**Hand-over after the visit: small round robot vacuum**

The customer is a brand that sells household goods online at about 20 dollars. It wants a cordless robot vacuum for people in small flats with hard floors: one button, no app, no map. It has to find its own way off walls and furniture. The brand expects 100,000 a year. Our cost, packed, should be near 6 dollars.

Its last robot came back too often, with damaged running gear or dead on arrival. This one must survive a 0.8 m drop in the brand's carton, which is 250 x 250 x 70 mm inside.

What they ask for:
- passes under furniture 65 mm off the floor; at most 600 g
- cleans a strip at least 50 mm wide, at 0.2 m/s or more
- dust bin of at least 0.3 litre, emptied without tools
- 90 minutes on a charge; full again within 6 hours from any USB port
- rated 3.7 V, 5 W, IP20
- no wiring, cell or motor within reach when the bin is out
- the cell can be changed, but only with a screwdriver

Two things are given. The brand stocks a lithium cell with transport papers: type 18650, 18.4 x 65 mm with a raised plus end, 3.7 V, 1,200 mAh. It also stocks a USB lead with a 3.5 x 1.35 mm barrel plug, which enters 8.5 mm and has a grip 7.5 mm across.

A dearer version with side brushes may follow. The large mouldings should leave places for two brushes, which must look finished on this version.

We are a plastics moulder with our own tool room. Moulds may have two halves and one slide at most. Assembly is by hand at benches with electric screwdrivers; we have no plastic welding.

---

## What the brief turns into

I take a body 220 mm across and 58 mm high on its wheels, weighing 521 g (5.1 N). On a hard floor I allow 4% of the weight as rolling drag, 0.2 N. The cell sets the power: 1.2 Ah over 1.5 h is 0.8 A, or 3.0 W, for everything that runs. The other load cases are a wall that stops the robot, a blocked fan, a cell put in backwards and the carton's fall.

## Getting off a wall for 6 dollars

| Question | Taken | Weighed | Why it loses |
|---|---|---|---|
| Steering | one motor, two small wheels on a swivelling carrier | two driven wheels, each with motor and gearbox | also needs wall sensing and a controller; the cost aim rules it out |
| Bin | in the middle, lifted out of the top | drawer at the rear, stacked with the fan | even at 250 x 65 mm, the fan and its motor leave 18 mm of height: about 107 cm² behind the rear wheels x 18 mm = 0.19 litre |
| Fan | own motor | driven by the wheel motor | the axes are 152 mm apart, with the bin between, and the fan would stop with the wheels |

An upright shaft on the swivel's axis turns the wheels' axle through a 1:1 mitre pair. The same torque tries to turn the carrier, and only the tyres' grip and some bearing friction hold it.

With the centre of mass in the middle, the drive wheels carry 5.1 x 36.3 / 124.3 = 1.5 N. At a grip of 0.6, that is 0.9 N, or 0.45 N a tyre. The tyres have a radius of 8.5 mm and run 11.4 mm from the swivel. One lets go when the push reaches 0.9 / (1 + 8.5 / 11.4) = 0.52 N. Rolling takes 0.2 N, so the heading holds; a wall asks for more, and the carrier walks round until the way is free.

## Torque and speed at the wheels

A 130-size motor gives 0.7 mN m at 10,500 rpm and 3.7 mN m at stall. The stages of 42/12, 40/12 and 40/12 reduce it 38.9 to 1.

- Speed: 10,500 / 38.9 = 270 rpm; on 17 mm wheels, 0.24 m/s.
- Torque at 70% efficiency: 0.7 x 38.9 x 0.7 = 19 mN m, and 100 at stall.
- Needed to slip both tyres: 0.9 N x 8.5 mm = 7.7 mN m. On a hard floor the tyres slip before the motor stalls.

The gears are module 0.5; the mitre pair, which carries the full torque, is module 0.8. The motor lies flat, so the gearbox ends at 48.7 mm, 0.5 under the shell's deck. The nylon carrier turns in the gearbox's acetal neck. Two plain 27 mm idlers on steel pins carry the rear, without suspension.

## Moving dirt with 2 W

The fan motor draws 0.55 A. A 52 mm impeller at 9,000 rpm has a tip speed of 24.5 m/s; 1.2 x 24.5² = 720 Pa, of which I expect about 300.

Air enters a rubber nozzle 4 mm above the floor, with a slot 57 mm long. It rises through the throat into a chimney in the bin, leaves through the mesh above, runs back under the lid to the fan and goes out at the rear. Foam rings seal the throat to the bin's well, and the fan to the deck. No seal pushes on the lid, so four small hooks hold it.

The well is part of the shell. It shuts off cell, leads and motors when the bin is out, and the fan's eye has its own finger guard.

## Pieces, materials and processes

| Pieces | Material | Process |
|---|---|---|
| Base, shell, lid, grille, hatch, seat blanks, throat, filter frame, fan housing and cover, button | ABS | injection moulding |
| Bin, guard cap, impeller | PP | injection moulding |
| Gearbox and cover, motor pinion, spur cluster, mitre gears, axle cover, wheel hubs, idlers | acetal | injection moulding |
| Crown cluster, output gear, carrier | PA6 | injection moulding |
| Nozzle, tyres | TPE | injection moulding |
| Axle, output shaft | steel C10C | cold heading, knurling, nickel plating |
| Cell contacts | phosphor bronze, 0.4 mm | stamping, plating |
| Gaskets; mesh; label | foam; polyester; PET | die cutting |
| Board | FR4 | etching, soldering |

At 100,000 a year, moulds pay for every plastic piece. Large walls are 1.8 mm, which keeps the mass down, and inner ones mostly 1.5 mm. Only the shell needs a slide, for the charging hole. In the three reduction stages acetal always meets nylon. The base's screw towers and the shell's bosses meet at 33.5 mm, so neither has to span the full height.

Bought parts are the motors, switch, socket, lamp, headers, plugs, pins, screws and the pull ribbon; the cell is the brand's.

## One cell, one button, six leads

The button works a latching switch, and one transistor runs both motors. The socket's break contact is in series with the switch, so the motors stand while the plug is in. Resettable fuses of 0.5 A and 0.75 A guard the drive (1.5 A stalled) and the fan (1.6 A). A 2 A fuse guards the cell. The plus contact lies 0.3 mm behind the end of the cell's bay, where only the cell's button reaches it.

Two leads each run to the cell, the drive and the fan, pressed into clips on the base. None crosses a moving joint.

## Surviving the post

A cap over the drive stands on the underside and clears the wheels by 0.7 mm, so a fall onto it bypasses axle and gears. It pulls off by hand. The button's top lies 0.4 mm below the shell's, so a flat load can't switch the robot on.

## Assembly and service

1. Underside up: idlers, seat blanks, contacts and ribbon go into the base.
2. Inside up: nozzle, throat, drive, fan and board. The drive is built and tried by itself first.
3. Shell, bin and lid go on.
4. Underside up again: six rim screws and the centre screw, then the axle, its cover, cell, hatch, label and cap.

One screw opens the hatch. Two screws free the axle, for clearing hair.

## Check against the brief

| Target | Verdict |
|---|---|
| Carton 250 x 250 x 70 mm | met: 220.6 mm across, 60 high with the cap |
| Under 65 mm | met: 58 |
| 600 g | met: 521 as rated |
| Drop of 0.8 m | to be tested; the idlers have no cap and land together with the drive's, so the carton first needs a pad under the base that holds them clear |
| Off walls by itself | to be tested |
| Strip 50 mm; speed 0.2 m/s | met: 57; 0.24, calculated |
| Bin 0.3 litre | missed in use: 0.36 as volume, but only about half, 0.18, lies below the chimney's mouth, and dirt above that can fall back. Before release the mouth needs a light flap that the fan's air lifts; whether it still opens and shuts with 0.3 litre in the bin, about 9 mm deep over the mouth, and what suction it costs have to be tested. Emptying needs no tools: lid and filter only click in |
| 90 minutes | not shown; 1.2 / 0.8 = 1.5 h leaves no margin, the motors alone take the 0.8 A, and the edge sensors' draw is not in it yet. Before release the motors must draw less, by more than lamp and sensors take, and a full run be timed |
| Charge in 6 h | to be tested; 4.8 h at 0.25 A, half of what a USB 2.0 port can give, plus the slow end, about 5.3 |
| 3.7 V, 5 W | met: 3.0 W running; starting takes more for a moment |
| IP20 | met: the widest opening, the charging hole, is 8 mm; the limit is 12.5 |
| Nothing live in reach; screwdriver for the cell | met: the well and the deck cover all but the fan's eye, whose guard has gaps of 4.5 mm, and the slots for the lid's hooks, 3 mm wide; a screw holds the hatch |
| Given cell and plug | met: the bay is 19.2 mm wide at the cell's axis for 18.4; the socket is 8.5 deep, the shell's hole 8 across for the 7.5 grip |
| Places for brushes | met: two seats with blanks; their drive is not designed |
| Two halves, one slide; no welding | met |
| 6 dollars | not costed; pieces, labour and packing have still to be priced. One drive motor, no wall sensing and plain moulds serve it, edge sensors and the bin's flap add to it |

What the price leaves open, until the brand has said whether it will do: 17 mm wheels will struggle at door sills, and carpet drag may set the robot circling. The slot ends about 81 mm inside the body's edge, so dirt along walls stays. Nothing senses stairs, and the button is the only stop. Stairs can't stay on this list, since the robot could fall on someone below: before release it must sense an edge and stop in time, whichever way it is heading, and be tested for it. What the sensors cost and draw has still to be worked out. The model doesn't yet have the edge sensors or the bin's flap.

design.py (build123d, millimetres) builds the pieces and their assembly, and ends with product, the parts list, where each made piece names the folder of its shop programs. Its other words: bodies: what moves as one, the first standing still; joins: how the copies of a body hold; joints: a tree, each at 0 in the pose drawn; holds_by: the pair that keeps a setting, or hand, or load; loose: taken away before the rest moves; flexible: thin and springy; couples: gears, screws, belts and cables; cables: drawn only; order: each copy with the way it comes from, and how far; show: about six seconds of the product at work; yearly: how many are made in a year; spec: the ratings, loads, sizes and flows of such a product; turn: leaves its place by turning; drives: what moves each axis. Part 1 of 2:

FILE: design.py
"""The pieces are drawn as the robot stands at work: heights count from the floor under its wheels
+y is ahead."""

from math import acos, atan, atan2, cos, degrees, hypot, pi, radians, sin, sqrt, tan

from build123d import *


# Body
RADIUS = 110
HEIGHT = 58  # on its wheels
UNDERSIDE = 10
WALL = 1.8  # base, shell and lid
THIN = 1.5  # inner housings
DRAFT = 1
CORE_DRAFT = 0.6  # ribs, bosses and bores
PLAY = 0.2  # between mouldings
PRESS = 0.06  # interference of pressed plastic
GATE_ROOM = 0.6  # left free over a gate's vestige
FLOOR = UNDERSIDE + WALL
ROOF = HEIGHT - WALL
SEAM = 13
FLAT_R, BASE_R, CHAMFER_H = 106.6, 108.6, 1.5
LIP_R, LIP_TOP = 107.9, 15.8
SHOULDER_R = 12
NOTCH_Y, NOTCH_W, NOTCH_R, BASE_NOTCH_R = 21.8, 7, 104.4, 103.3
DIMPLE_AT, DIMPLE_D, DIMPLE_DEEP = (101.8, 27.3), 4, 1.2
FIELD_Y, FIELD_SIZE, FIELD_DEEP = -29.8, (111, 24.5), 0.6
LABEL_AT, LABEL_SIZE, LABEL_ANGLE, LABEL_T = (-18.3, -64.1), (20.5, 10.5), 8, 0.1

# Screws: 2.6 and 2.2 thread-forming pan heads
PILOT, CLEAR, BOSS_D = 2.1, 2.9, 5.2
SMALL_PILOT, SMALL_CLEAR, SMALL_BOSS_D = 1.7, 2.4, 4.6
PILOT_DEEP, PILOT_DRAFT, RIB_T = 21.5, 0.55, 1.2  # posts and bosses are cored nearly to their roots
EAR_D, EAR_H, EAR_SOCKET = 9.2, 5, 1.2  # an ear sits over its post
RIM_SCREWS = [(side * x, y) for x, y in ((48, 88), (101, 3), (49, -84)) for side in (1, -1)]
RECESS_D, RIM_SEAT = 7, 15
RIM_TOWER_D, RIM_BOSS, BOSS_RIB = 6.4, 33.5, (12, 1.1, 48)  # the base's towers meet the shell's bosses halfway; a rib's length, root and foot

# Blanked brush seats
SEATS = [(side * 69, 49.4) for side in (1, -1)]
SEAT_D, POCKET_D, SEAT_TOP = 43.6, 32.6, 15.5
BLANK_D, BLANK_FACE = 30.6, 15.2
POCKET_TOP, BLANK_STEM_D, BLANK_STEM_TOP, BLANK_FLAT = 19, 5, 23, 0.5

# Idlers
IDLERS = [(side * 81.3, -36.3) for side in (1, -1)]
IDLER_D, IDLER_W, IDLER_CROWN = 27, 7.5, 0.7
IDLER_HUB_D, IDLER_HUB_W = 5, 12.6
IDLER_Z = IDLER_D / 2
WELL_SIZE = 14, 33
WELL_TOP, WELL_R = 29, 12.5
PIN_D, PIN_L = 2, 20  # ISO 2338
PIN_NOTCH = 22.4, 3.4
PIN_BLOCK, PIN_BLOCK_TOP, PIN_MOUTH_TOP, PIN_PRESS = (24, 5), 16, 11.2, 0.1
RUNNING_BORE = PIN_D + PLAY

# Cell bay, for an 18650 cell
BAY_AT, HATCH_SIZE, HATCH_GAP = (3.5, 39.3), (78, 22), 0.3
HATCH_SCREW_X, TAB_W, TAB_END_X = -38.9, 10.3, -48.1
TAB_SEAT_D = 11.6
TAB_TOP, HATCH_SEAT, TAB_HOLLOW = 13.2, 11.7, 14.7
GROOVE_X, GROOVE_SIZE = 38.8, (2.4, 17.2)
CELL_D, CELL_L, CELL_Z = 18.4, 65, 21.3
BAY_ENDS, BAY_W, BAY_TOP, BAY_R = (-33.1, 31.6), 19.4, 30.8, 8.5  # minus and plus end, from the cell's middle
POLE_X, POLE_MARK, POLE_DEEP = 22, (6, 1.2), 0.4  # plus and minus in the bay's roof
RIBBON_W, RIBBON_T, RIBBON_R, RIBBON_TAIL = 8, 0.15, 9.4, 8
END_SIZE, END_TOP = (74, 7.6), 26.5  # pockets for the contacts
TONGUE_Y, TONGUE_W, TONGUE_L, TONGUE_T = 7.9, 4, 1.2, 1.2
HATCH_END = BAY_AT[0] + HATCH_SIZE[0] / 2
CONTACT_T, CONTACT_W, CONTACT_R, CONTACT_LOW = 0.4, 7, 1, 12.4
CONTACT_LEAN, CONTACT_KNEE, CONTACT_TIP, CONTACT_TIP_LEAN = 14, CELL_Z + 1.5, 2.5, 25
TAG_W, TAG_L, TAG_R, TAG_HOLE = 3, 3, 0.7, 0.8  # solder tag
TAG_ROOT = END_TOP + THIN
TAG_TOP = TAG_ROOT + pi / 2 * (TAG_R + CONTACT_T / 2) + TAG_L  # before it is bent over

# Suction nozzle and throat
SLOT_Y, SLOT_CHORD, SLOT_RISE = 2.5, 52.6, 2.8
SLOT_R, NOZZLE_R, NOZZLE_LIP = 2.4, 3.7, 4
FLANGE_R, FLANGE_T, FLANGE_SQUEEZE = 6.2, 1.2, 0.2
CENTRE_SCREW, CENTRE_RECESS_D, CENTRE_SEAT = (0, -12.3), 5.5, 12.3
THROAT_SCREWS = [(side * 22, -12.3) for side in (1, -1)]
THROAT_Z, RISER_TOP = 15.8, 27
THROAT_GASKET_T, THROAT_GASKET_SET, THROAT_GASKET_R = 3, 2.1, 8.2  # free and as the centre screw squeezes it
RISER_R = SLOT_R + THIN
CENTRE_BOSS = CENTRE_SEAT + 1.3

# Swivel drive
SWIVEL = (0, 88)
CAP_D, CAP_H = 39, 12
CAP_T, CAP_GRIP, CAP_RIBS = 1.3, 0.25, (30, 150, 270)
COLLAR_D, COLLAR_LOW, TOWER_D, TOWER_TOP = 36.4, 6, 33.4, 18
STEM_D, STEM_TOP, NECK_D, SPIGOT_D = 7, 23.2, 10.2, 24.8
WHEEL_D, WHEEL_W, WHEEL_IN, RIM_D, TREADS = 17, 4.8, 8.4, 13, 20
HUB_FLANGE_D, HUB_FLANGE, TYRE_STRETCH = 14.6, (0.3, 1.2), 0.7
AXLE_Z, AXLE_L, SHAFT_EDGE, BORE_FLOOR = WHEEL_D / 2, 26, 0.3, 1.1
SHAFT_SEAT_D, SHAFT_SEAT_L, SHAFT_COLLAR_D, SHAFT_COLLAR_T = 2.4, 3.1, 3.6, 0.8  # a mitre gear passes the other knurls and stops on the collar
CARRIER_SIZE, CARRIER_TOP = (16.4, 16.8), 16.7
CARRIER_SCREWS = [(0, side * 9.6) for side in (1, -1)]
BULGE_R, BULGE_T = 6.9, 1.2

# Gears: module 0.5, 20 degrees; 42/12 x 40/12 x 40/12 = 38.9 to 1; then a coarser mitre pair
MODULE, PRESSURE_ANGLE, BACKLASH, SHIFT = 0.5, 20, 0.1, 0.3
PINION_TEETH, CROWN_TEETH, WHEEL_TEETH = 12, 42, 40
MITRE_MODULE, MITRE_TEETH, MITRE_HUB_D = 0.8, 12, 5.4  # 50 MPa in the roots at the motor's stall, 10 running
CENTRES = MODULE * (PINION_TEETH + WHEEL_TEETH) / 2
FACE_W, HUB_D, SPUR_HUB_D = 3, 4.4, 4.1
PINION_Z, CROWN_Z, MITRE_Z = (8, 11, 13.2), (2, 4.8), (2.9, 5.5, 6.6)  # front, back and hub from the apex
BEVEL_RATIO, SPUR_RATIO = CROWN_TEETH / PINION_TEETH, WHEEL_TEETH / PINION_TEETH

# Gearbox, about the swivel
FIRST_ANGLE, SECOND_ANGLE = 270, 210
FIRST_AT, SECOND_AT = [(CENTRES * cos(radians(a)), CENTRES * sin(radians(a))) for a in (FIRST_ANGLE, SECOND_ANGLE)]
BOX_LOW, BOX_SPLIT, BOX_R = 24.5, 39.6, 13
OUTPUT_Z, SECOND_Z, HUB_TOP = 26.6, 31.1, 39.5  # undersides of the wheels; the first pinion runs 1.3 above the output gear
OUTPUT_BORE, OUTPUT_PLAY, STUB_D, STUB_TOP = 6, 0.4, 3, 43  # the output gear's blind bore, and its journal in the cover
SHAFT_LOW = AXLE_Z + MITRE_Z[0] - SHAFT_COLLAR_T
SHAFT_L = OUTPUT_Z + OUTPUT_BORE - SHAFT_LOW
AXLE_COLLAR = AXLE_L / 2 + MITRE_Z[0] - SHAFT_COLLAR_T
FIRST_Z = BOX_SPLIT - CROWN_Z[1]
FIRST_PIN_Z, SECOND_PIN_Z = 25.6, 23
MOTOR_X = 15
BOX_EARS = [(-20.6, -19.8), (-21.7, 6), (34, 1.9)]
BOX_LUGS, LUG_TIE, LUG_H = [(-27.2, -6.5, 0), (20, 1.6, 270)], 3.6, 6.5  # x, y and the way to the wall, of the screws that close it

# 130-size drive motor and 300-size fan motor
MOTOR_D, MOTOR_FLATS, MOTOR_L, MOTOR_CAP, MOTOR_TABS, MOTOR_SHAFT_L = 20.1, 15.1, 25, 5, 3, 9
MOTOR_BOSS_D, MOTOR_BOSS_H, MOTOR_REAR_D, MOTOR_TAB_X = 6.1, 1.6, 10, 6.6  # FA-130
CRADLE_W, CRADLE_H, CRADLE_WINDOW = 20.6, 15.2, (6, 13)
FAN_MOTOR_D, FAN_MOTOR_L, FAN_MOTOR_CAP, FAN_MOTOR_TABS, FAN_SHAFT_L = 24.4, 12.3, 2.5, 2.5, 8
FAN_BOSS_D, FAN_BOSS_H, FAN_SCREW_X, FAN_TAB_X = 6, 1.2, 8.5, 8

# Fan, about its own axis
FAN = (0, -64)
IMPELLER_D, BLADES, BLADE_T, BLADE_IN_D, BLADE_SWEEP = 52, 12, 1.1, 24, 42
IMPELLER_Z, IMPELLER_T, IMPELLER_HUB = 32.4, 1.2, (5.4, 30.4, 37.8)
SPIRAL_R, SPIRAL_STEP, TONGUE_X = 29.8, 2.6, -13
OUTLET_R = 103
FAN_LOW, FAN_SPLIT, EYE_TOP = 28.5, 41, 47.2
EYE_D, CONE_R, SPOKES = 27, (27, 19), 7
FAN_EARS = [(35.8, 3), (10, -32.5), (-41.6, 1), (-41.6, -26)]
FAN_GASKET_T = 3

# Exhaust grille
GRILLE_W = 94.6
GRILLE_TOP, VENT_Z = 43, 29
VENT_SIZE, VENT_PITCH, VENTS = (3, 2.4), (5, 4), (17, 6)
GRILLE_TAB, GRILLE_RIBS = 3, (-30, 0, 30)

# Lid, deck, bin and filter
LID_R, RECESS_R, DECK = 88, 83, 51
HOOK_ANGLES, HOOK_W, HOOK_T, HOOK_Z, HOOK_BARB, HOOK_PRELOAD = (38, 142, 240, 300), 10, 1, 46, 1, 0.15
NAIL_Y, NAIL_D, NAIL_DEEP = 93, 16, 2.8
SCOOP_X, SCOOP_W, SCOOP_LOW = 86, 22, 36  # finger hollows, 16 clear beside the filter's hooks
BIN_R, BIN_X, BIN_Y, BIN_NOTCH = 80.8, 71, (-56, 59.8), 40
WAIST_X, WAIST_R = 65.5, 30  # the bin is drawn in at the finger hollows
BIN_T, BIN_FLANGE, BIN_LOW, CHIMNEY_TOP = 1.2, 1.8, 13.9, 38
BIN_GAP, LINER_T = 0.4, 1.4  # the shell lines the bin's room all round
SHELF_Y, SHELF_Z, HUMP_SIZE, HUMP_Y = 24.7, 34.4, (73.4, 35), -1.7
SHELL_GATE, GATE_RELIEF_D = (0, SHELF_Y - 4), 6  # under the well; the base's floor is relieved there
HUMP_LOW = THROAT_Z + THIN + THROAT_GASKET_SET
HUMP_Z = HUMP_LOW + LINER_T + BIN_GAP
RELIEF_SIZE, RELIEF_Z = (28.4, 9.6), 18.2
BIN_TOP = DECK + BIN_T
CATCH_X, CATCH_W, CATCH_T, CATCH_LOW = 68.4, 12, 1.1, 44  # the lips by which the bin is lifted
CLASP_W, CLASP_T, CLASP_BARB = 8, 1.2, 0.6  # the filter's hooks under these lips
FRAME_T, FRAME_SKIRT, GRIP_X, GRIP_L = 1.2, 2.8, 60, 56
PANE_SIZE, PANE_PITCH, PANES, MESH_Y = (33, 17.6), (35.5, 20.1), (3, 3), 17
MESH_SIZE, MESH_T = (112, 66), 0.5

# Board, x outward from its middle
SOCKET_ANGLE, BEZEL_R = -27, 110.6
SOCKET_Z, BEZEL_D, SOCKET_HOLE = 41.6, 10.4, 8  # the hole takes the plug's 7.5 mm grip
BOARD_U, BOARD_IN, BOARD_OUT, BOARD_L, BOARD_T = 96, 84, 106.6, 62, 1.6
SOCKET_AXIS, SOCKET_FRONT, SOCKET_AT, SOCKET_SLOT = 3.6, 10.8, (0.2, 0), (2, 0.8)  # DC 3.5 x 1.35
SOCKET_TABS = [(0, 0, 90), (5, 0, 90), (2.5, 3.3, 0)]  # pin, sleeve and switch terminal
BOARD_TOP = SOCKET_Z - SOCKET_AXIS
BOARD_LOW = BOARD_TOP - BOARD_T
BOARD_SCREWS = [(0, side * 25) for side in (1, -1)]
SWITCH_AT, LAMP_AT = (-1, -13), (0, 11)
SWITCH_W, SWITCH_H, SWITCH_OUT, SWITCH_STEM, SWITCH_TRAVEL, SWITCH_LOCK = 8.5, 8.2, 12.5, 3.3, 2.5, 1.5
SWITCH_PINS = (2.5, 5, 3, 2)
HEADERS = {"fan": (-8.3, -3), "drive": (-8.3, 5), "cell": (-8.3, 13)}  # JST PH
HEADER_SIZE, HEADER_PITCH, HEADER_HOLE, PLUG_TOP = (4.5, 5.9, 6), 2, 0.75, 8
LAMP_PITCH, LAMP_SPACER, LEAD_HOLE = 2.54, 13.5, 0.9
BUTTON_D, BUTTON_TOP, BUTTON_SOCKET, BUTTON_FLANGE_D, BUTTON_FLANGE = 9, 57.6, 1.7, 10.6, (3, 4.2)
DISH_D, DISH_DRAFT = 13.6, 40  # room for the fingertip round the button
LEAD_D = 1.3  # 26 AWG
CLIPS = [(24, 59, 0), (86, 12, 90), (46, -73, 0)]  # x, y and the leads' heading
CLIP_D, CLIP_GAP, CLIP_TOP = 2.4, 1.2, 19  # the leads are pressed in, one above another

LOW, HIGH = (Align.CENTER, Align.CENTER, Align.MIN), (Align.CENTER, Align.CENTER, Align.MAX)
ON_BACK = Location((0, 0, HEIGHT), (0, 180, 0))
BOARD = Rot(0, 0, SOCKET_ANGLE) * Pos(BOARD_U, 0, 0)


def shifted(points, by):
    return [(x + by[0], y + by[1]) for x, y in points]


def on_board(x, y):
    spot = (BOARD * Pos(x, y)).position
    return spot.X, spot.Y


def polar(r, angle):
    return r * cos(radians(angle)), r * sin(radians(angle))


def side_r(z):
    """The shell's outer radius at a height."""
    return RADIUS - (z - SEAM) * tan(radians(DRAFT))


# Features that many mouldings share


def prism(outline, start, end, mode=Mode.ADD, draft=DRAFT):
    """Extrudes an outline from one height to another, narrowing by its draft."""
    faces = [face if face.normal_at().Z > 0 else -face for face in outline.faces()]
    solids = [extrude(face, abs(end - start), taper=draft, mode=Mode.PRIVATE).solid() for face in faces]
    add([Pos(0, 0, start) * (solid if end > start else solid.mirror(Plane.XY)) for solid in solids], mode=mode)


def pegs(points, d, start, end, mode=Mode.ADD, draft=CORE_DRAFT):
    """Round bosses or holes, d across at the start and narrowing toward the end."""
    radii = d / 2, d / 2 - abs(end - start) * tan(radians(draft))
    with Locations(*[(x, y, min(start, end)) for x, y in points]):
        if draft:
            Cone(*(radii if end > start else radii[::-1]), abs(end - start), align=LOW, mode=mode)
        else:
            Cylinder(d / 2, abs(end - start), align=LOW, mode=mode)


def holes(points, d, start, end):
    pegs(points, d, start, end, Mode.SUBTRACT, 0)


def posts(points, top):
    """Screw posts on the base's floor, each with four ribs at its foot."""
    for size in ((RIB_T, 2 * BOSS_D - 1), (2 * BOSS_D - 1, RIB_T)):
        prism(oblong(size, *points), FLOOR, FLOOR + 4, draft=CORE_DRAFT)
    pegs(points, BOSS_D + 2 * (top - FLOOR) * tan(radians(CORE_DRAFT)), FLOOR, top)
    pegs(points, PILOT, top, top - PILOT_DEEP, Mode.SUBTRACT, PILOT_DRAFT)


def ears(points, top):
    """Ears under a housing's rim that sit over the base's posts."""
    pegs(points, EAR_D, top, top - EAR_H)
    pegs(points, BOSS_D + 2 * PLAY, top - EAR_H, top - EAR_H + EAR_SOCKET, Mode.SUBTRACT, 5)
    pegs(points, CLEAR + 0.1, top - EAR_H, top, Mode.SUBTRACT, DRAFT)


def turned(section, points=((0, 0),), mode=Mode.ADD):
    """Revolves a section of (radius, height) corners about upright axes."""
    with BuildSketch(Plane.XZ) as sketch:
        Polygon(*section, align=None)
    solid = revolve(sketch.sketch, Axis.Z, mode=Mode.PRIVATE)
    with Locations(*points):
        add(solid, mode=mode)


def oblong(size, *points, grow=0.0, corner=0.0):
    with BuildSketch() as sketch:
        with Locations(*(points or [(0, 0)])):
            if corner:
                RectangleRounded(size[0] + 2 * grow, size[1] + 2 * grow, corner)
            else:
                Rectangle(size[0] + 2 * grow, size[1] + 2 * grow)
    return sketch.sketch


def hood(size, start, end, radius, axis, grow=0.0, corner=0.0):
    """A drafted box whose far side is arched about an axis."""
    way = 1 if end > start else -1
    with BuildPart() as box:
        prism(oblong(size, grow=grow), start, end + way * grow, draft=CORE_DRAFT)
        fillet(box.edges().filter_by(axis).group_by(Axis.Z)[-1 if way > 0 else 0], radius + grow)
        if corner:
            fillet(box.edges() - box.edges().filter_by(axis) - box.faces().sort_by(Axis.Z)[0].edges(), corner + grow)
    return box.part


# Outlines


def slot_outline(r):
    """The suction slot: straight behind, bowed in front, with round ends."""
    with BuildSketch() as sketch:
        with BuildLine():
            bow = ThreePointArc((-SLOT_CHORD / 2, SLOT_Y), (0, SLOT_Y + SLOT_RISE), (SLOT_CHORD / 2, SLOT_Y))
            Line(bow @ 1, bow @ 0)
        make_face()
        offset(amount=r)
    return sketch.sketch


def notch_outline(r, grow=0.0):
    with BuildSketch() as sketch:
        with Locations((0, NOTCH_Y)):
            Rectangle(2.2 * RADIUS, NOTCH_W + 2 * grow)
        Circle(r - grow, mode=Mode.SUBTRACT)
    return sketch.sketch


def tab_outline(end_x, grow=0.0):
    """The hatch's screw tab, from the hatch's edge to a round end."""
    root = HATCH_END - HATCH_SIZE[0] + grow
    with BuildSketch() as sketch:
        with Locations((end_x + TAB_W / 2, BAY_AT[1])):
            Circle(TAB_W / 2 + grow)
            Rectangle(root - end_x - TAB_W / 2, TAB_W + 2 * grow, align=(Align.MIN, Align.CENTER))
        with Locations((root, BAY_AT[1])):
            Rectangle(TAB_W, 2 * TAB_W, align=(Align.MIN, Align.CENTER), mode=Mode.SUBTRACT)
    return sketch.sketch


def tab_hollow_outline(grow=0.0):
    """The deeper hollow for a fingernail, beyond the seat of the hatch's tab."""
    with BuildSketch() as sketch:
        with Locations((TAB_END_X + TAB_W / 2, BAY_AT[1])):
            Circle(TAB_W / 2 + grow - 0.1)
        with Locations((HATCH_SCREW_X, BAY_AT[1])):
            Circle(TAB_SEAT_D / 2 - grow, mode=Mode.SUBTRACT)
        fillet(sketch.vertices().group_by(Axis.X)[-1], 0.6 + grow)
    return sketch.sketch


def bin_outline(grow=0.0):
    """The bin fills the deck's circle, less the room of the wheel hoods, gearbox, fan and fingers."""
    with BuildSketch() as sketch:
        Circle(BIN_R + grow)
        add(oblong((2 * BIN_X, BIN_Y[1] - BIN_Y[0]), (0, sum(BIN_Y) / 2), grow=grow), mode=Mode.INTERSECT)
        with Locations((0, FAN[1] - SPIRAL_STEP / 2)):
            Circle(BIN_NOTCH - grow, mode=Mode.SUBTRACT)
        with GridLocations(2 * (WAIST_X + WAIST_R), 0, 2, 1):
            Circle(WAIST_R - grow, mode=Mode.SUBTRACT)
        fillet(sketch.vertices(), 6 + grow)
    return sketch.sketch


def spiral_outline(grow=0.0):
    """Three arcs of rising radius from the tongue, and the duct that runs on to the grille."""
    step, r, far = SPIRAL_STEP / 2, SPIRAL_R + grow, -RADIUS - FAN[1] - grow
    tongue = (TONGUE_X + grow, step - sqrt(r ** 2 - (TONGUE_X + grow - step) ** 2))
    with BuildSketch() as sketch:
        with BuildLine():
            ThreePointArc(tongue, (step, step - r), (step + r, step))
            CenterArc((-step, step), r + SPIRAL_STEP, 0, 90)
            last = CenterArc((-step, -step), r + 2 * SPIRAL_STEP, 90, 90)
            Polyline(last @ 1, ((last @ 1).X, far), (tongue[0], far), tongue)
        make_face()
        fillet(sketch.vertices().sort_by_distance((*tongue, 0))[0], 2.2 - grow)
    return sketch.sketch


def gear_room_outline(grow=0.0):
    """Round the three wheels, and on to the motor's face."""
    with BuildSketch() as sketch:
        Polygon((0, 0), SECOND_AT, FIRST_AT, align=None)
        offset(amount=BOX_R - THIN + grow)
        add(oblong((MOTOR_X - THIN, CRADLE_W), ((MOTOR_X - THIN) / 2, FIRST_AT[1]), grow=grow))
    return sketch.sketch


def motor_room_outline(grow=0.0):
    return oblong((MOTOR_L + PLAY, CRADLE_W), (MOTOR_X + (MOTOR_L + PLAY) / 2, FIRST_AT[1]), grow=grow)


def lug_outline():
    """The lugs of the two screws that close the gearbox."""
    with BuildSketch() as sketch:
        with Locations(*[Location((x, y), heading) for x, y, heading in BOX_LUGS]):
            Circle(SMALL_BOSS_D / 2)
            Rectangle(LUG_TIE, SMALL_BOSS_D, align=(Align.MIN, Align.CENTER))
    return sketch.sketch


def stem_outline(d, *points):
    """A seat blank's stem, with the flat that keeps it from turning with its screw."""
    with BuildSketch() as sketch:
        with Locations(*(points or [(0, 0)])):
            Circle(d / 2)
            with Locations((0, d / 2 - BLANK_FLAT)):
                Rectangle(d, d, align=(Align.CENTER, Align.MIN), mode=Mode.SUBTRACT)
    return sketch.sketch


def carrier_outline():
    with BuildSketch() as sketch:
        RectangleRounded(*CARRIER_SIZE, 1.5)
        SlotCenterToCenter(2 * CARRIER_SCREWS[0][1], SMALL_BOSS_D + 0.6, rotation=90)
    return sketch.sketch


# The outside


def seat_section(grow=0.0):
    return [(0, UNDERSIDE), (SEAT_D / 2 + 1.4 * grow, UNDERSIDE), (POCKET_D / 2 + grow, SEAT_TOP + 0.4 * grow),
            (POCKET_D / 2 + grow - 0.1, POCKET_TOP + grow), (0, POCKET_TOP + grow)]


def bay_room(grow=0.0):
    """The cell's arch, with a lower pocket for the contact at each end.

    The plus contact lies 0.3 behind the arch's end: the cell's 6.6 mm button reaches it, its flat end doesn't.
    """
    minus, plus = BAY_ENDS
    with BuildPart() as room:
        with Locations((BAY_AT[0] + (minus + plus) / 2, BAY_AT[1])):
            add(hood((plus - minus, BAY_W), UNDERSIDE, BAY_TOP, BAY_R, Axis.X, grow))
        prism(oblong(END_SIZE, BAY_AT, grow=grow), UNDERSIDE, END_TOP + grow, draft=CORE_DRAFT)
    return room.part


def make_base():
    cut = Mode.SUBTRACT
    tongues = [(HATCH_END, BAY_AT[1] + side * TONGUE_Y) for side in (1, -1)]
    with BuildPart() as base:
        turned([(0, UNDERSIDE), (FLAT_R, UNDERSIDE), (BASE_R, UNDERSIDE + CHAMFER_H), (BASE_R, SEAM - PLAY), (LIP_R, SEAM - PLAY),
                (LIP_R - 0.1, LIP_TOP), (LIP_R - THIN + 0.1, LIP_TOP), (LIP_R - THIN, SEAM), (LIP_R - THIN - 1, FLOOR), (0, FLOOR)])
        prism(notch_outline(NOTCH_R, WALL + 0.6), SEAM - PLAY, LIP_TOP + 1, cut, 0)  # the shell's groove passes the lip
        with BuildSketch(Plane.XY.offset(FLOOR)):
            add(notch_outline(BASE_NOTCH_R, 5.5))
            Circle(LIP_R - 0.5, mode=Mode.INTERSECT)
        extrude(amount=SEAM - PLAY - FLOOR)

        # Hoods, bay and towers on the inside
        with BuildPart():
            turned(seat_section(THIN), SEATS)
            pegs([(0, 0)], 2 * RADIUS, UNDERSIDE, FLOOR - 0.5, cut, 0)
            pegs([(0, 0)], 2 * (LIP_R - 0.7), UNDERSIDE, HEIGHT, Mode.INTERSECT, 0)
        pegs(SEATS, BLANK_STEM_D + 2 * THIN, POCKET_TOP, BLANK_STEM_TOP + THIN)
        with Locations(*IDLERS):
            add(hood(WELL_SIZE, UNDERSIDE, WELL_TOP, WELL_R, Axis.X, THIN, 1.2))
        prism(oblong(PIN_BLOCK, *IDLERS, corner=1), FLOOR, PIN_BLOCK_TOP)
        prism(oblong(HATCH_SIZE, BAY_AT, grow=THIN, corner=1), FLOOR, TAB_TOP, draft=0)
        add(bay_room(THIN))
        prism(tab_outline(TAB_END_X, THIN), FLOOR, TAB_TOP + THIN, draft=0)
        prism(tab_hollow_outline(THIN), TAB_TOP, TAB_HOLLOW + THIN, draft=0)
        pegs([(HATCH_SCREW_X, BAY_AT[1])], SMALL_BOSS_D, TAB_TOP, TAB_TOP + 7)
        pegs([SWIVEL], COLLAR_D, UNDERSIDE, COLLAR_LOW, draft=DRAFT)
        pegs([SWIVEL], TOWER_D + 2 * THIN, FLOOR, TOWER_TOP + WALL)
        pegs(RIM_SCREWS, RECESS_D + 2 * THIN, FLOOR, RIM_SEAT + THIN)
        pegs(RIM_SCREWS, RIM_TOWER_D, RIM_SEAT + THIN, RIM_BOSS)
        pegs([CENTRE_SCREW], CENTRE_RECESS_D + 2 * THIN, FLOOR, CENTRE_BOSS)
        pegs(THROAT_SCREWS, SMALL_BOSS_D, FLOOR, THROAT_Z)
        posts(shifted(BOX_EARS, SWIVEL), BOX_SPLIT - EAR_H + EAR_SOCKET)
        posts(shifted(FAN_EARS, FAN), FAN_SPLIT - EAR_H + EAR_SOCKET)
        posts([on_board(*spot) for spot in BOARD_SCREWS], BOARD_LOW)
        for x, y, heading in CLIPS:
            prongs = [polar(side * (CLIP_GAP + CLIP_D) / 2, heading + 90) for side in (1, -1)]
            pegs(shifted(prongs, (x, y)), CLIP_D, FLOOR, CLIP_TOP, draft=0)

        # Openings from below
        prism(notch_outline(BASE_NOTCH_R), UNDERSIDE, SEAM, cut, 0)
        holes([(side * DIMPLE_AT[0], DIMPLE_AT[1]) for side in (1, -1)], DIMPLE_D, UNDERSIDE, UNDERSIDE + DIMPLE_DEEP)
        prism(oblong(FIELD_SIZE, (0, FIELD_Y)), UNDERSIDE, UNDERSIDE + FIELD_DEEP, cut, 0)
        turned(seat_section(), SEATS, cut)
        prism(stem_outline(BLANK_STEM_D - PRESS, *SEATS), POCKET_TOP, BLANK_STEM_TOP, cut, CORE_DRAFT)
        holes(SEATS, SMALL_CLEAR, BLANK_STEM_TOP, BLANK_STEM_TOP + THIN)
        with Locations(*IDLERS):
            add(hood(WELL_SIZE, UNDERSIDE, WELL_TOP, WELL_R, Axis.X, corner=1.2), mode=cut)
        prism(oblong(PIN_NOTCH, *IDLERS), UNDERSIDE, PIN_MOUTH_TOP, cut)
        for x, y in IDLERS:  # each pin is pressed up between straight cheeks, and can't slide along them
            with BuildSketch(Plane.YZ.offset(x)):
                with Locations((y, IDLER_Z)):
                    seat = (PIN_D - PIN_PRESS) / 2
                    Circle(seat)
                    half = [(seat, 0), (seat, -PIN_D / 2), (seat + 0.5, PIN_MOUTH_TOP - IDLER_Z)]
                    Polygon(*[(-u, v) for u, v in half], *half[::-1], align=None)
            extrude(amount=PIN_L / 2 + PLAY, both=True, mode=cut)
        prism(oblong(HATCH_SIZE, BAY_AT), UNDERSIDE, FLOOR + PLAY / 2, cut, 0)
        add(bay_room(), mode=cut)
        poles = [(BAY_AT[0] + side * POLE_X, BAY_AT[1]) for side in (1, -1)]
        prism(oblong(POLE_MARK, *poles) + oblong(POLE_MARK[::-1], poles[0]), BAY_TOP - 1, BAY_TOP + POLE_DEEP, cut, 0)
        prism(oblong((7.6, TONGUE_W + 1), *tongues), FLOOR, TAB_TOP, cut, 0)
        prism(oblong((1, TAG_W + PLAY), *[(BAY_AT[0] + side * (END_SIZE[0] / 2 - 0.7), BAY_AT[1]) for side in (1, -1)]), END_TOP, END_TOP + THIN, cut, 0)
        prism(tab_outline(TAB_END_X), UNDERSIDE, TAB_TOP, cut)
        prism(tab_hollow_outline(), TAB_TOP, TAB_HOLLOW, cut, 0)
        prism(oblong((2, TAB_W - PLAY), (HATCH_END - HATCH_SIZE[0], BAY_AT[1])), UNDERSIDE, FLOOR + PLAY / 2, cut, 0)
        holes([(HATCH_SCREW_X, BAY_AT[1])], SMALL_PILOT, TAB_TOP, TAB_TOP + 5.8)
        prism(slot_outline(NOZZLE_R + 0.1), UNDERSIDE, FLOOR, cut, 0)
        pegs([SWIVEL], TOWER_D, COLLAR_LOW, TOWER_TOP, cut)
        holes([SWIVEL], SPIGOT_D + PLAY, TOWER_TOP, BOX_LOW)  # passes the carrier, and centres the gearbox
        pegs(RIM_SCREWS, RECESS_D, UNDERSIDE, RIM_SEAT, cut, 4)
        pegs(RIM_SCREWS, CLEAR + 0.4, RIM_BOSS, RIM_SEAT, cut)
        holes([CENTRE_SCREW], CENTRE_RECESS_D, UNDERSIDE, CENTRE_SEAT)
        holes([CENTRE_SCREW], SMALL_CLEAR, CENTRE_SEAT, THROAT_Z)
        holes(THROAT_SCREWS, SMALL_PILOT, THROAT_Z, UNDERSIDE + 0.9)
        holes([SHELL_GATE], GATE_RELIEF_D, FLOOR, BIN_LOW - BIN_GAP - LINER_T - GATE_ROOM)
    return base.part


def dome(inset=0.0, low=SEAM):
    """The shell's side wall, shoulder and top as one solid."""
    top = HEIGHT - inset
    with BuildPart() as solid:
        turned([(0, low), (side_r(low) - inset, low), (side_r(top) - inset, top), (0, top)])
        fillet(solid.edges().filter_by(GeomType.CIRCLE).sort_by(Axis.Z)[-1], SHOULDER_R - inset)
    return solid.part


def wall_band(outer, inner, low, top):
    """A section parallel to the side wall, between two depths under its face."""
    return [(side_r(low) - inner, low), (side_r(low) - outer, low), (side_r(top) - outer, top), (side_r(top) - inner, top)]


def top_recess(grow=0.0):
    """The lid's ledge, the deck under it, and the hollows for the fingers at the lid, the bin and the button."""
    with BuildPart() as recess:
        turned([(0, DECK - grow), (RECESS_R + grow, DECK - grow), (RECESS_R + grow + 0.1, ROOF - grow), (LID_R + PLAY + grow, ROOF - grow),
                (LID_R + PLAY + grow + 0.1, HEIGHT + 1), (0, HEIGHT + 1)])
        pegs([(0, NAIL_Y)], NAIL_D + 2 * grow, HEIGHT + 1, HEIGHT - NAIL_DEEP - grow, draft=DRAFT)
        with BuildSketch(mode=Mode.PRIVATE) as scoops:
            SlotOverall(2 * (SCOOP_X + grow), SCOOP_W + 2 * grow)
            Rectangle(2 * (WAIST_X - 2), 2 * SCOOP_W, mode=Mode.SUBTRACT)
        prism(scoops.sketch, ROOF, SCOOP_LOW - grow)
        pegs([on_board(*SWITCH_AT)], DISH_D + 2 * grow / cos(radians(DISH_DRAFT)), HEIGHT, ROOF - grow, draft=DISH_DRAFT)
    return recess.part


def liner():
    """The outside of the bin's well, which shuts the cell, the leads and the motors off from hand and dirt."""
    return bin_body(-BIN_GAP - LINER_T, chimney=False)


def shell_skin():
    with BuildPart() as skin:
        add(dome())
        prism(notch_outline(NOTCH_R, 0.5), HEIGHT + 1, SEAM, Mode.SUBTRACT, CORE_DRAFT)
        add(liner())
        add(top_recess(), mode=Mode.SUBTRACT)
        add(bin_body(-BIN_GAP, chimney=False), mode=Mode.SUBTRACT)
        with Locations(Rot(0, 0, SOCKET_ANGLE) * Location((RADIUS - THIN, 0, SOCKET_Z), (0, 90, 0))):
            Cylinder(BEZEL_D / 2, BEZEL_R - RADIUS + THIN, align=LOW)
    return skin.part


def shell_room():
    """What the core forms: the inside with its bosses and ribs, and the grille's opening."""
    cut = Mode.SUBTRACT
    button, lamp = on_board(*SWITCH_AT), on_board(*LAMP_AT)
    with BuildPart() as room:
        add(dome(WALL))
        pegs([(0, 0)], 2 * LID_R, UNDERSIDE, SEAM, draft=0)
        prism(notch_outline(NOTCH_R, 0.5 + WALL), HEIGHT + 1, SEAM, cut, CORE_DRAFT)
        add(top_recess(WALL), mode=cut)
        add(liner(), mode=cut)
        pegs([CENTRE_SCREW], SMALL_BOSS_D + 0.2, HUMP_LOW, CENTRE_BOSS, cut)
        pegs([CENTRE_SCREW], SMALL_PILOT, CENTRE_BOSS, HUMP_LOW, draft=0)
        pegs(RIM_SCREWS, BOSS_D + 2 * (HEIGHT - RIM_BOSS) * tan(radians(CORE_DRAFT)), HEIGHT, RIM_BOSS, cut)
        for x, y in RIM_SCREWS:  # a rib ties each boss to the wall
            prism(Rot(0, 0, degrees(atan2(y, x))) * oblong(BOSS_RIB[:2], (hypot(x, y) + 7, 0)), HEIGHT, BOSS_RIB[2], cut, CORE_DRAFT)
        pegs(RIM_SCREWS, PILOT, RIM_BOSS, RIM_BOSS + PILOT_DEEP, draft=PILOT_DRAFT)
        pegs(RIM_SCREWS, CLEAR, RIM_BOSS, RIM_BOSS + 0.6, draft=35)  # lead-in for the screw
        pegs([button], BUTTON_D + 0.6 + 2 * THIN, HEIGHT, ROOF - 3, cut)
        for angle in HOOK_ANGLES:
            prism(Rot(0, 0, angle) * oblong((THIN, HOOK_W + 2), (LID_R + 0.3 + THIN / 2, 0)), ROOF, HOOK_Z, cut, CORE_DRAFT)
        for x in GRILLE_RIBS:
            prism(Rot(0, 0, x * 180 / pi / RADIUS) * oblong((1.3, 5), (0, THIN + 2 - RADIUS)), HEIGHT, GRILLE_TOP - 2, cut, CORE_DRAFT)
        with BuildPart():  # the grille's opening
            turned(wall_band(-1, WALL + 0.1, SEAM, GRILLE_TOP))
            prism(oblong((GRILLE_W + 1, RADIUS), (0, -RADIUS)), SEAM, GRILLE_TOP, Mode.INTERSECT, CORE_DRAFT)
    return room.part


def shell_openings():
    with BuildPart() as openings:
        prism(slot_outline(RISER_R + BIN_GAP), HUMP_LOW, HUMP_LOW + LINER_T, draft=0)
        pegs([FAN], EYE_D, DECK - WALL, DECK, draft=0)
        pegs([on_board(*SWITCH_AT)], BUTTON_D + 0.6, ROOF - 3, ROOF)
        pegs([on_board(*LAMP_AT)], 3.6, ROOF - 1, HEIGHT, draft=0)
        for angle in HOOK_ANGLES:
            prism(Rot(0, 0, angle) * oblong((3, HOOK_W + 0.6), (LID_R + 0.3 - 1.5, 0)), ROOF - WALL, ROOF, draft=0)
    return openings.part


def make_shell():
    with BuildPart() as shell:
        add(shell_skin())
        add(shell_room(), mode=Mode.SUBTRACT)
        add(shell_openings(), mode=Mode.SUBTRACT)
        with Locations(Rot(0, 0, SOCKET_ANGLE) * Location((RADIUS, 0, SOCKET_Z), (0, 90, 0))):
            Cylinder(SOCKET_HOLE / 2, 6, mode=Mode.SUBTRACT)
    return shell.part


def make_grille():
    top = GRILLE_TOP - PLAY
    with BuildPart() as grille:
        turned(wall_band(0, WALL, SEAM, top))
        prism(oblong((GRILLE_W, RADIUS), (0, -RADIUS)), SEAM, top, Mode.INTERSECT, 0)
        with BuildPart():  # tabs that lie behind the shell's wall
            turned(wall_band(WALL + PLAY, WALL + THIN, LIP_TOP + 0.4, top))
            prism(oblong((2 * GRILLE_TAB, RADIUS), *[(side * GRILLE_W / 2, -RADIUS) for side in (1, -1)]), SEAM, top, Mode.INTERSECT, 0)
        with BuildPart():
            turned(wall_band(WALL - 0.5, WALL + 0.5, LIP_TOP + 0.4, top))
            prism(oblong((GRILLE_TAB, RADIUS), *[(side * (GRILLE_W - GRILLE_TAB) / 2, -RADIUS) for side in (1, -1)]), SEAM, top, Mode.INTERSECT, 0)
        with BuildSketch(Plane.XZ):
            with Locations((0, VENT_Z)):
                with GridLocations(*VENT_PITCH, *VENTS):
                    Rectangle(*VENT_SIZE)
        extrude(amount=RADIUS + 1, mode=Mode.SUBTRACT)
    return grille.part


def make_lid():
    with BuildPart() as lid:
        Cylinder(LID_R, WALL, align=LOW)
        chamfer(lid.faces().sort_by(Axis.Z)[-1].edges(), 0.4)
        foot = BIN_TOP + FRAME_T + PLAY - ROOF  # the skirt stands just clear of the filter, and keeps the bin in when the robot is turned over
        turned([(RECESS_R - WALL, 0), (RECESS_R - WALL + 0.1, foot), (RECESS_R - 0.4, foot), (RECESS_R - PLAY, 0)])
        # The hooks' 45 degree ramps draw the lid onto its ledge with 7 N in all, and a nail lifts it with about 12. No seal pushes against it.
        ramp, face = HOOK_Z + HOOK_PRELOAD + 0.4 - ROOF, LID_R
        crest = ramp - HOOK_BARB
        with BuildSketch(Plane.XZ, mode=Mode.PRIVATE) as section:
            Polygon((face - HOOK_T - 0.1, 0), (face - HOOK_T + 0.1, crest - 2.4), (face - 0.2, crest - 2.4), (face + HOOK_BARB, crest - 0.4),
                    (face + HOOK_BARB, crest), (face + 0.1, ramp - 0.1), (face, 0), align=None)
        hook = revolve(section.sketch, Axis.Z, degrees((HOOK_W - 0.4) / LID_R), mode=Mode.PRIVATE)
        for angle in HOOK_ANGLES:
            add(Rot(0, 0, angle - degrees((HOOK_W - 0.4) / LID_R) / 2) * hook)
    return lid.part


def make_hatch():
    screw = [(HATCH_SCREW_X, BAY_AT[1])]
    edge = HATCH_END - HATCH_GAP
    with BuildPart() as hatch:
        prism(oblong(HATCH_SIZE, BAY_AT, grow=-HATCH_GAP), UNDERSIDE, FLOOR, draft=0)
        prism(tab_outline(HATCH_SCREW_X - TAB_W / 2, -HATCH_GAP), UNDERSIDE, TAB_TOP)
        prism(oblong((2, TAB_W - 2 * HATCH_GAP), (HATCH_END - HATCH_SIZE[0], BAY_AT[1])), UNDERSIDE, FLOOR, draft=0)
        for side in (1, -1):  # tongues that hook over the base's floor
            with BuildSketch(Plane.XZ.offset(-BAY_AT[1] - side * TONGUE_Y)):
                with Locations((edge, FLOOR)):
                    Polygon((-TONGUE_T, 0), (0, 0), (0, 0.1), (HATCH_GAP + TONGUE_L - 0.4, 0.1), (HATCH_GAP + TONGUE_L, 0.4),
                            (HATCH_GAP + TONGUE_L, TONGUE_T), (-TONGUE_T, TONGUE_T), align=None)
            extrude(amount=TONGUE_W / 2, both=True)
        with BuildSketch(Plane.XZ.offset(-BAY_AT[1])):  # nail groove
            with Locations((GROOVE_X, UNDERSIDE - 0.5)):
                Circle(hypot(GROOVE_SIZE[0] / 2, 0.5))
        extrude(amount=GROOVE_SIZE[1] / 2, both=True, mode=Mode.SUBTRACT)
        holes(screw, 4.8, UNDERSIDE, HATCH_SEAT)
        holes(screw, SMALL_CLEAR, HATCH_SEAT, TAB_TOP)
    return hatch.part


def make_guard_cap():
    with BuildPart() as cap:
        pegs([(0, 0)], CAP_D + PLAY, 0, -CAP_H, draft=DRAFT)
        fillet(cap.faces().sort_by(Axis.Z)[0].edges(), 0.8)
        pegs([(0, 0)], COLLAR_D + 3 * PLAY, 0, CAP_T - CAP_H, Mode.SUBTRACT, DRAFT)
        ribs = [polar(COLLAR_D / 2 + 0.5 - CAP_GRIP, angle) for angle in CAP_RIBS]  # they spring the wall and grip the collar
        pegs(ribs, RIB_T, CAP_T - CAP_H, -1)
        pegs(ribs, 1, -1, -0.4, draft=35)
    return cap.part


def make_seat_blank():
    high, stem = POCKET_TOP - BLANK_FACE, BLANK_STEM_TOP - BLANK_FACE
    with BuildPart() as blank:
        pegs([(0, 0)], BLANK_D, high, 0, draft=DRAFT)
        fillet(blank.faces().sort_by(Axis.Z)[0].edges(), 0.6)
        holes([(0, 0)], BLANK_D - 2 * THIN, THIN, high)
        prism(stem_outline(BLANK_STEM_D + 2 * (high - THIN) * tan(radians(CORE_DRAFT))), THIN, stem, draft=CORE_DRAFT)
        chamfer(blank.faces().sort_by(Axis.Z)[-1].edges(), 0.3)
        holes([(0, 0)], SMALL_PILOT, stem, THIN)
    return blank.part


def make_idler():
    r, half, hub = IDLER_D / 2, IDLER_W / 2, IDLER_HUB_D / 2
    with BuildPart() as idler:
        with BuildSketch(Plane.XZ):
            with BuildLine():
                side = [(RUNNING_BORE / 2, IDLER_HUB_W / 2), (hub - 0.5, IDLER_HUB_W / 2), (hub + 0.3, THIN / 2), (r - 2.4, THIN / 2), (r - 2.1, half), (r - IDLER_CROWN, half)]
                Polyline(*[(x, -z) for x, z in side[::-1]], *side)
                ThreePointArc((r - IDLER_CROWN, half), (r, 0), (r - IDLER_CROWN, -half))
            make_face()
        revolve(axis=Axis.Z)
    return idler.part


def make_nozzle():
    with BuildPart() as nozzle:
        prism(slot_outline(NOZZLE_R), FLOOR, NOZZLE_LIP, draft=CORE_DRAFT)
        prism(slot_outline(FLANGE_R), FLOOR, FLOOR + FLANGE_T, draft=0)
        prism(slot_outline(SLOT_R), FLOOR + FLANGE_T, NOZZLE_LIP, Mode.SUBTRACT, CORE_DRAFT)
    return nozzle.part


def make_label():
    with BuildPart() as label:
        extrude(oblong(LABEL_SIZE, corner=0.5), LABEL_T)
    return label.part


# The air's way


def make_throat():
    low = FLOOR + FLANGE_T - FLANGE_SQUEEZE
    with BuildPart() as throat:
        with BuildSketch(Plane.XY.offset(THROAT_Z)):
            add(slot_outline(THROAT_GASKET_R))
            add(oblong((2 * THROAT_SCREWS[0][0] + 7, 15), (0, CENTRE_SCREW[1] + 4), corner=3.5))
        extrude(amount=THIN)
        prism(slot_outline(RISER_R + 0.6), THROAT_Z, low, draft=0)  # presses the nozzle's flange
        prism(slot_outline(RISER_R), THROAT_Z + THIN, RISER_TOP, draft=CORE_DRAFT)
        chamfer(throat.faces().sort_by(Axis.Z)[-1].edges(), 0.6)  # leads into the well and the bin's chimney
        prism(slot_outline(SLOT_R + 0.2), low, RISER_TOP, Mode.SUBTRACT, CORE_DRAFT)
        prism(oblong((SMALL_BOSS_D + 1.4, 2 * SMALL_BOSS_D), (0, CENTRE_SCREW[1] - 1.6), corner=2), THROAT_Z, HUMP_Z, Mode.SUBTRACT, 0)  # passes the well's boss
        holes(THROAT_SCREWS, SMALL_CLEAR, THROAT_Z, HUMP_Z)
    return throat.part


def make_throat_gasket():
    """Soft polyurethane foam, 4 N at its squeeze, between the throat and the floor of the bin's well."""
    with BuildPart() as gasket:
        extrude(slot_outline(THROAT_GASKET_R), THROAT_GASKET_T)
        extrude(slot_outline(RISER_R + 0.1), THROAT_GASKET_T, mode=Mode.SUBTRACT)
    return gasket.part


def bin_body(inset=0.0, chimney=True):
    """The bin as a solid, stepped over the cell bay, the throat and the idlers' pins."""
    cut = Mode.SUBTRACT
    with BuildPart() as body:
        prism(bin_outline(-inset), BIN_TOP, BIN_LOW + inset)
        prism(oblong((3 * BIN_R, BIN_R), (0, SHELF_Y + BIN_R / 2), grow=inset), FLOOR, SHELF_Z + inset, cut)
        prism(oblong(HUMP_SIZE, (0, HUMP_Y), grow=inset, corner=6 + inset), FLOOR, HUMP_Z + inset, cut)
        prism(oblong(RELIEF_SIZE, *IDLERS, grow=inset, corner=3 + inset), FLOOR, RELIEF_Z + inset, cut)
        if chimney:
            prism(slot_outline(RISER_R + PLAY + inset), HUMP_Z, CHIMNEY_TOP, cut, CORE_DRAFT)
    return body.part


def make_bin():
    """It hangs by its flange on the deck, and its chimney slips over the throat."""
    lips = [(side * (CATCH_X - CATCH_T / 2), 0) for side in (1, -1)]
    with BuildPart() as tub:
        add(bin_body())
        prism(bin_outline(BIN_FLANGE) + oblong((2 * CATCH_X, CATCH_W)), DECK, BIN_TOP, draft=0)
        prism(oblong((CATCH_T, CATCH_W), *lips), DECK, CATCH_LOW, draft=CORE_DRAFT)
        add(bin_body(BIN_T), mode=Mode.SUBTRACT)
    return tub.part


def clasp_windows():
    """The openings over the barbs of the filter's hooks; the bin's flange closes them."""
    return oblong((1.6, CLASP_W + 1), *[(side * (CATCH_X + PLAY - 0.8), 0) for side in (1, -1)])


def make_filter_frame():
    with BuildPart() as frame:
        root, catch = CATCH_X + PLAY, CATCH_LOW - BIN_TOP
        prism(bin_outline(BIN_FLANGE) + oblong((2 * (root + CLASP_T), CLASP_W + 7), corner=1), 0, FRAME_T, draft=0)
        prism(clasp_windows(), 0, FRAME_T, Mode.SUBTRACT, 0)
        # Two hooks click under the bin's lips; their 45 degree ramps let go at about 4 N each.
        with BuildSketch(Plane.XZ):
            crest = catch - CLASP_BARB
            Polygon((root, 0), (root - 0.1, catch + 0.15), (CATCH_X - CLASP_BARB - 0.05, crest), (CATCH_X - CLASP_BARB - 0.05, crest - 0.4),
                    (root, crest - 2), (root + CLASP_T - 0.3, crest - 2), (root + CLASP_T, 0), align=None)
            mirror(about=Plane.YZ)
        extrude(amount=CLASP_W / 2, both=True)
        prism(bin_outline(-BIN_T - PLAY), 0, -FRAME_SKIRT, draft=2)
        prism(bin_outline(-BIN_T - PLAY - FRAME_T), -FRAME_SKIRT, 0, Mode.SUBTRACT, 0)
        prism(oblong((FRAME_T, GRIP_L), (GRIP_X, 10), (-GRIP_X, 10), corner=0.5), FRAME_T, ROOF - BIN_TOP - 2 * PLAY)  # finger grips
        with BuildSketch():
            with Locations((0, MESH_Y)):
                with GridLocations(*PANE_PITCH, *PANES):
                    RectangleRounded(*PANE_SIZE, 3)
        extrude(amount=FRAME_T, mode=Mode.SUBTRACT)
    return frame.part


def make_filter_mesh():
    with BuildPart() as mesh:
        extrude(oblong(MESH_SIZE, corner=8), MESH_T)
    return mesh.part


def trim_outlet():
    """The duct ends just inside the grille."""
    pegs([(0, -FAN[1])], 2 * OUTLET_R, HEIGHT, FAN_LOW, Mode.INTERSECT, CORE_DRAFT)


def make_fan_housing():
    with BuildPart() as housing:
        prism(spiral_outline(THIN), FAN_SPLIT, FAN_LOW)
        ears(FAN_EARS, FAN_SPLIT)
        prism(spiral_outline(), FAN_SPLIT, FAN_LOW + THIN, Mode.SUBTRACT)
        trim_outlet()
        holes([(0, 0)], FAN_BOSS_D + 0.1, FAN_LOW, FAN_SPLIT)
        holes([(FAN_SCREW_X, 0), (-FAN_SCREW_X, 0)], 2.2, FAN_LOW, FAN_SPLIT)
    return housing.part


def eye_section(drop=0.0):
    """The raised cone round the fan's eye, or a face that much below it."""
    ease = 0.2 * drop
    return [(0, FAN_LOW), (CONE_R[0] - ease, FAN_LOW), (CONE_R[0] - ease, FAN_SPLIT + THIN - drop), (CONE_R[1] - ease, EYE_TOP - drop), (0, EYE_TOP - drop)]


def make_fan_cover():
    cut = Mode.SUBTRACT
    with BuildPart() as cover:
        turned(eye_section())
        holes([(0, 0)], 3 * CONE_R[0], FAN_LOW, FAN_SPLIT)
        prism(spiral_outline(THIN), FAN_SPLIT, FAN_SPLIT + THIN, draft=0)
        pegs(FAN_EARS, EAR_D, FAN_SPLIT, FAN_SPLIT + THIN, draft=0)
        with BuildPart():  # lip inside the spiral wall
            prism(spiral_outline(-PLAY), FAN_SPLIT, FAN_SPLIT - 1.2, draft=0)
            prism(spiral_outline(-PLAY - 1), FAN_SPLIT, FAN_SPLIT - 1.2, cut, 0)
        trim_outlet()
        turned(eye_section(THIN), mode=cut)
        with BuildSketch(Plane.XY.offset(EYE_TOP)):  # finger guard of curved spokes
            Circle(EYE_D / 2)
            Circle(3.5, mode=cut)
            Circle(9, mode=Mode.SUBTRACT)
            Circle(7.8)
            Circle(3.5, mode=cut)
            with PolarLocations(0, SPOKES):
                SlotArc(Edge.make_three_point_arc(polar(3, 0), polar(9, 28), polar(EYE_D / 2 + 1, 38)), 1.2, mode=cut)
        extrude(amount=-THIN, mode=cut)
        holes(FAN_EARS, CLEAR, FAN_SPLIT, EYE_TOP)
    return cover.part

def make_fan_gasket():
    """Soft polyurethane foam, between the fan's eye and the deck."""
    with BuildPart() as gasket:
        Cylinder(CONE_R[1] - 0.5, FAN_GASKET_T, align=LOW)
        Hole(EYE_D / 2 + 0.5)
    return gasket.part


def make_impeller():
    hub_d, hub_low, hub_top = IMPELLER_HUB
    inner, outer = BLADE_IN_D / 2, IMPELLER_D / 2 - BLADE_T
    with BuildPart() as impeller:
        with BuildSketch(mode=Mode.PRIVATE) as blades:
            with PolarLocations(0, BLADES):
                SlotArc(Edge.make_three_point_arc(polar(inner, 0), polar((inner + outer) / 2, -0.6 * BLADE_SWEEP), polar(outer, -BLADE_SWEEP)), BLADE_T + PLAY)
        prism(blades.sketch, IMPELLER_Z + IMPELLER_T, EYE_TOP)
        turned(eye_section(THIN + 1.1), mode=Mode.INTERSECT)
        pegs([(0, 0)], IMPELLER_D, IMPELLER_Z, IMPELLER_Z + IMPELLER_T, draft=0)
        pegs([(0, 0)], hub_d, IMPELLER_Z, hub_top, draft=4)
        pegs([(0, 0)], hub_d, IMPELLER_Z, hub_low)
        pressed_bore(hub_low, FAN_LOW + FAN_SHAFT_L)
    return impeller.part


# Gearing


def pressed_bore(mouth, end, d=PIN_D):
    """A bore that grips a shaft, with its lead-in."""
    holes([(0, 0)], d - PRESS, mouth, end)
    pegs([(0, 0)], d + 0.4, mouth, mouth + (0.4 if end > mouth else -0.4), Mode.SUBTRACT, 35)


def flank(teeth, shift, module=MODULE):
    """An involute flank as (radius, half the tooth's angle), from the root to the tip."""
    angle = radians(PRESSURE_ANGLE)
    pitch = module * teeth / 2
    base, root, tip = pitch * cos(angle), pitch - (1.25 - shift) * module, pitch + (1 + shift) * module
    half = (module * (pi / 2 + 2 * shift * tan(angle)) - BACKLASH / 2) / (2 * pitch) + tan(angle) - angle
    start = max(base, root)
    radii = [start + (tip - start) * k / 3 for k in range(4)]
    points = [(r, half - tan(acos(base / r)) + acos(base / r)) for r in radii]
    return [(root, half)] * (root < base - 0.02) + points


def toothed_outline(teeth, side):
    """Teeth all round from one flank of (radius, degrees); a tooth points along +x."""
    rising, falling = [polar(r, -a) for r, a in side], [polar(r, a) for r, a in side]
    with BuildLine() as tooth:
        for points in (rising, falling):
            Spline(*points[-4:])
            if len(points) > 4:
                Line(*points[:2])
        Line(rising[-1], falling[-1])
        Line(falling[0], polar(side[0][0], 360 / teeth - side[0][1]))
    return Face(Wire([edge.rotate(Axis.Z, 360 * k / teeth) for k in range(teeth) for edge in tooth.edges()]))


def spur_teeth(teeth, shift, start, end):
    prism(toothed_outline(teeth, [(r, degrees(a)) for r, a in flank(teeth, shift)]), start, end, draft=0)


def bevel_teeth(teeth, mate, shift, front, back, module=MODULE):
    """Straight bevel teeth with the apex at the origin, the back at -z, between two distances from the apex."""
    cone, distance = atan2(teeth, mate), module * hypot(teeth, mate) / 2
    virtual = teeth / cos(cone)
    side = [(cone + atan((r - module * virtual / 2) / distance), degrees(a) / cos(cone)) for r, a in flank(virtual, shift, module)]
    sections = [Pos(0, 0, -z) * toothed_outline(teeth, [(z * tan(slope), a) for slope, a in side]) for z in (front, back)]
    with BuildPart() as gear:
        loft(sections, ruled=True)
        pegs([(0, 0)], module * (teeth + 2 * (1 + shift) * cos(cone)), -back, -front, Mode.INTERSECT, 0)
    return gear.part


def make_motor_pinion():
    front, back, hub = PINION_Z
    with BuildPart() as pinion:
        add(bevel_teeth(PINION_TEETH, CROWN_TEETH, SHIFT, front, back))
        pegs([(0, 0)], HUB_D, -back, -hub)
        pressed_bore(-hub, -front)
    return pinion.part


def make_crown_cluster():
    """The first wheel, with the apex of its bevel teeth at the origin."""
    front, back = CROWN_Z
    with BuildPart() as cluster:
        add(bevel_teeth(CROWN_TEETH, PINION_TEETH, -SHIFT, front, back))
        pegs([(0, 0)], 2 * PINION_Z[0] + 0.6, -front, THIN - back, Mode.SUBTRACT, 15)
        spur_teeth(PINION_TEETH, SHIFT, -back, SECOND_Z - PLAY - BOX_SPLIT)
        pegs([(0, 0)], HUB_D, -back, HUB_TOP - BOX_SPLIT)
        holes([(0, 0)], RUNNING_BORE, -2 * back, back)
    return cluster.part


def spur_wheel():
    """A 40-tooth wheel on z = 0, cored from above to an even web."""
    spur_teeth(WHEEL_TEETH, -SHIFT, 0, FACE_W)
    holes([(0, 0)], MODULE * WHEEL_TEETH - 4.4, THIN, FACE_W)


def make_spur_cluster():
    with BuildPart() as cluster:
        spur_wheel()
        spur_teeth(PINION_TEETH, SHIFT, 0, OUTPUT_Z - PLAY - SECOND_Z)
        pegs([(0, 0)], SPUR_HUB_D, THIN, HUB_TOP - SECOND_Z)
        holes([(0, 0)], RUNNING_BORE, -2 * FACE_W, 4 * FACE_W)
    return cluster.part


def make_output_gear():
    """The shaft's end bottoms in its hub, which sets the swivel's end play."""
    shoulder = OUTPUT_BORE + BORE_FLOOR
    with BuildPart() as gear:
        spur_wheel()
        pegs([(0, 0)], HUB_D, THIN, shoulder)
        pegs([(0, 0)], STUB_D, shoulder, STUB_TOP - OUTPUT_Z, draft=0)
        chamfer(gear.faces().sort_by(Axis.Z)[-1].edges(), SHAFT_EDGE)
        pressed_bore(0, OUTPUT_BORE)
    return gear.part


def make_mitre_gear():
    front, back, hub = MITRE_Z
    with BuildPart() as gear:
        add(bevel_teeth(MITRE_TEETH, MITRE_TEETH, 0, front, back, MITRE_MODULE))
        pegs([(0, 0)], MITRE_HUB_D, -back, -hub)
        pressed_bore(-front, -hub, SHAFT_SEAT_D)
    return gear.part


def shaft_section(length, collar):
    """A 2 mm shaft with a collar, whose underside lies at that height, and the seat of a mitre gear above it."""
    r, rim, seat, top = PIN_D / 2, SHAFT_COLLAR_D / 2, SHAFT_SEAT_D / 2, collar + SHAFT_COLLAR_T
    tail = [(r - SHAFT_EDGE, 0), (r, SHAFT_EDGE), (r, collar)] if collar else []
    return [(0, 0), *tail, (rim, collar), (rim, top), (seat, top), (seat, top + SHAFT_SEAT_L), (r, top + SHAFT_SEAT_L + 0.5),
            (r, length - SHAFT_EDGE), (r - SHAFT_EDGE, length), (0, length)]


def make_output_shaft():
    with BuildPart() as shaft:
        turned(shaft_section(SHAFT_L, 0))
    return shaft.part


def make_axle():
    with BuildPart() as axle:
        turned(shaft_section(AXLE_L, AXLE_COLLAR))
    return axle.part


def motor_openings(mode=Mode.SUBTRACT):
    """Half-round seats for the motor's two bosses, and a slot for its terminals."""
    for x, d in ((MOTOR_X, MOTOR_BOSS_D + 0.1), (MOTOR_X + MOTOR_L, MOTOR_REAR_D + PLAY)):
        with BuildSketch(Plane.YZ.offset(x)) as seat:
            with Locations((FIRST_AT[1], BOX_SPLIT)):
                Circle(d / 2)
                if x > MOTOR_X:
                    SlotCenterToCenter(2 * MOTOR_TAB_X, 3.4)
        extrude(seat.sketch, 2.5, both=True, mode=mode)


def gearbox_half(gear_end, motor_end, lug_end):
    """The gear room and the motor's cradle, from the split to their outer faces."""
    way = 1 if gear_end > BOX_SPLIT else -1
    prism(gear_room_outline(THIN), BOX_SPLIT, gear_end)
    prism(motor_room_outline(THIN), BOX_SPLIT, motor_end)
    prism(lug_outline(), BOX_SPLIT, lug_end, draft=CORE_DRAFT)
    prism(gear_room_outline(), BOX_SPLIT, gear_end - way * THIN, Mode.SUBTRACT)
    prism(motor_room_outline(), BOX_SPLIT, motor_end - way * THIN, Mode.SUBTRACT, CORE_DRAFT)
    motor_openings()
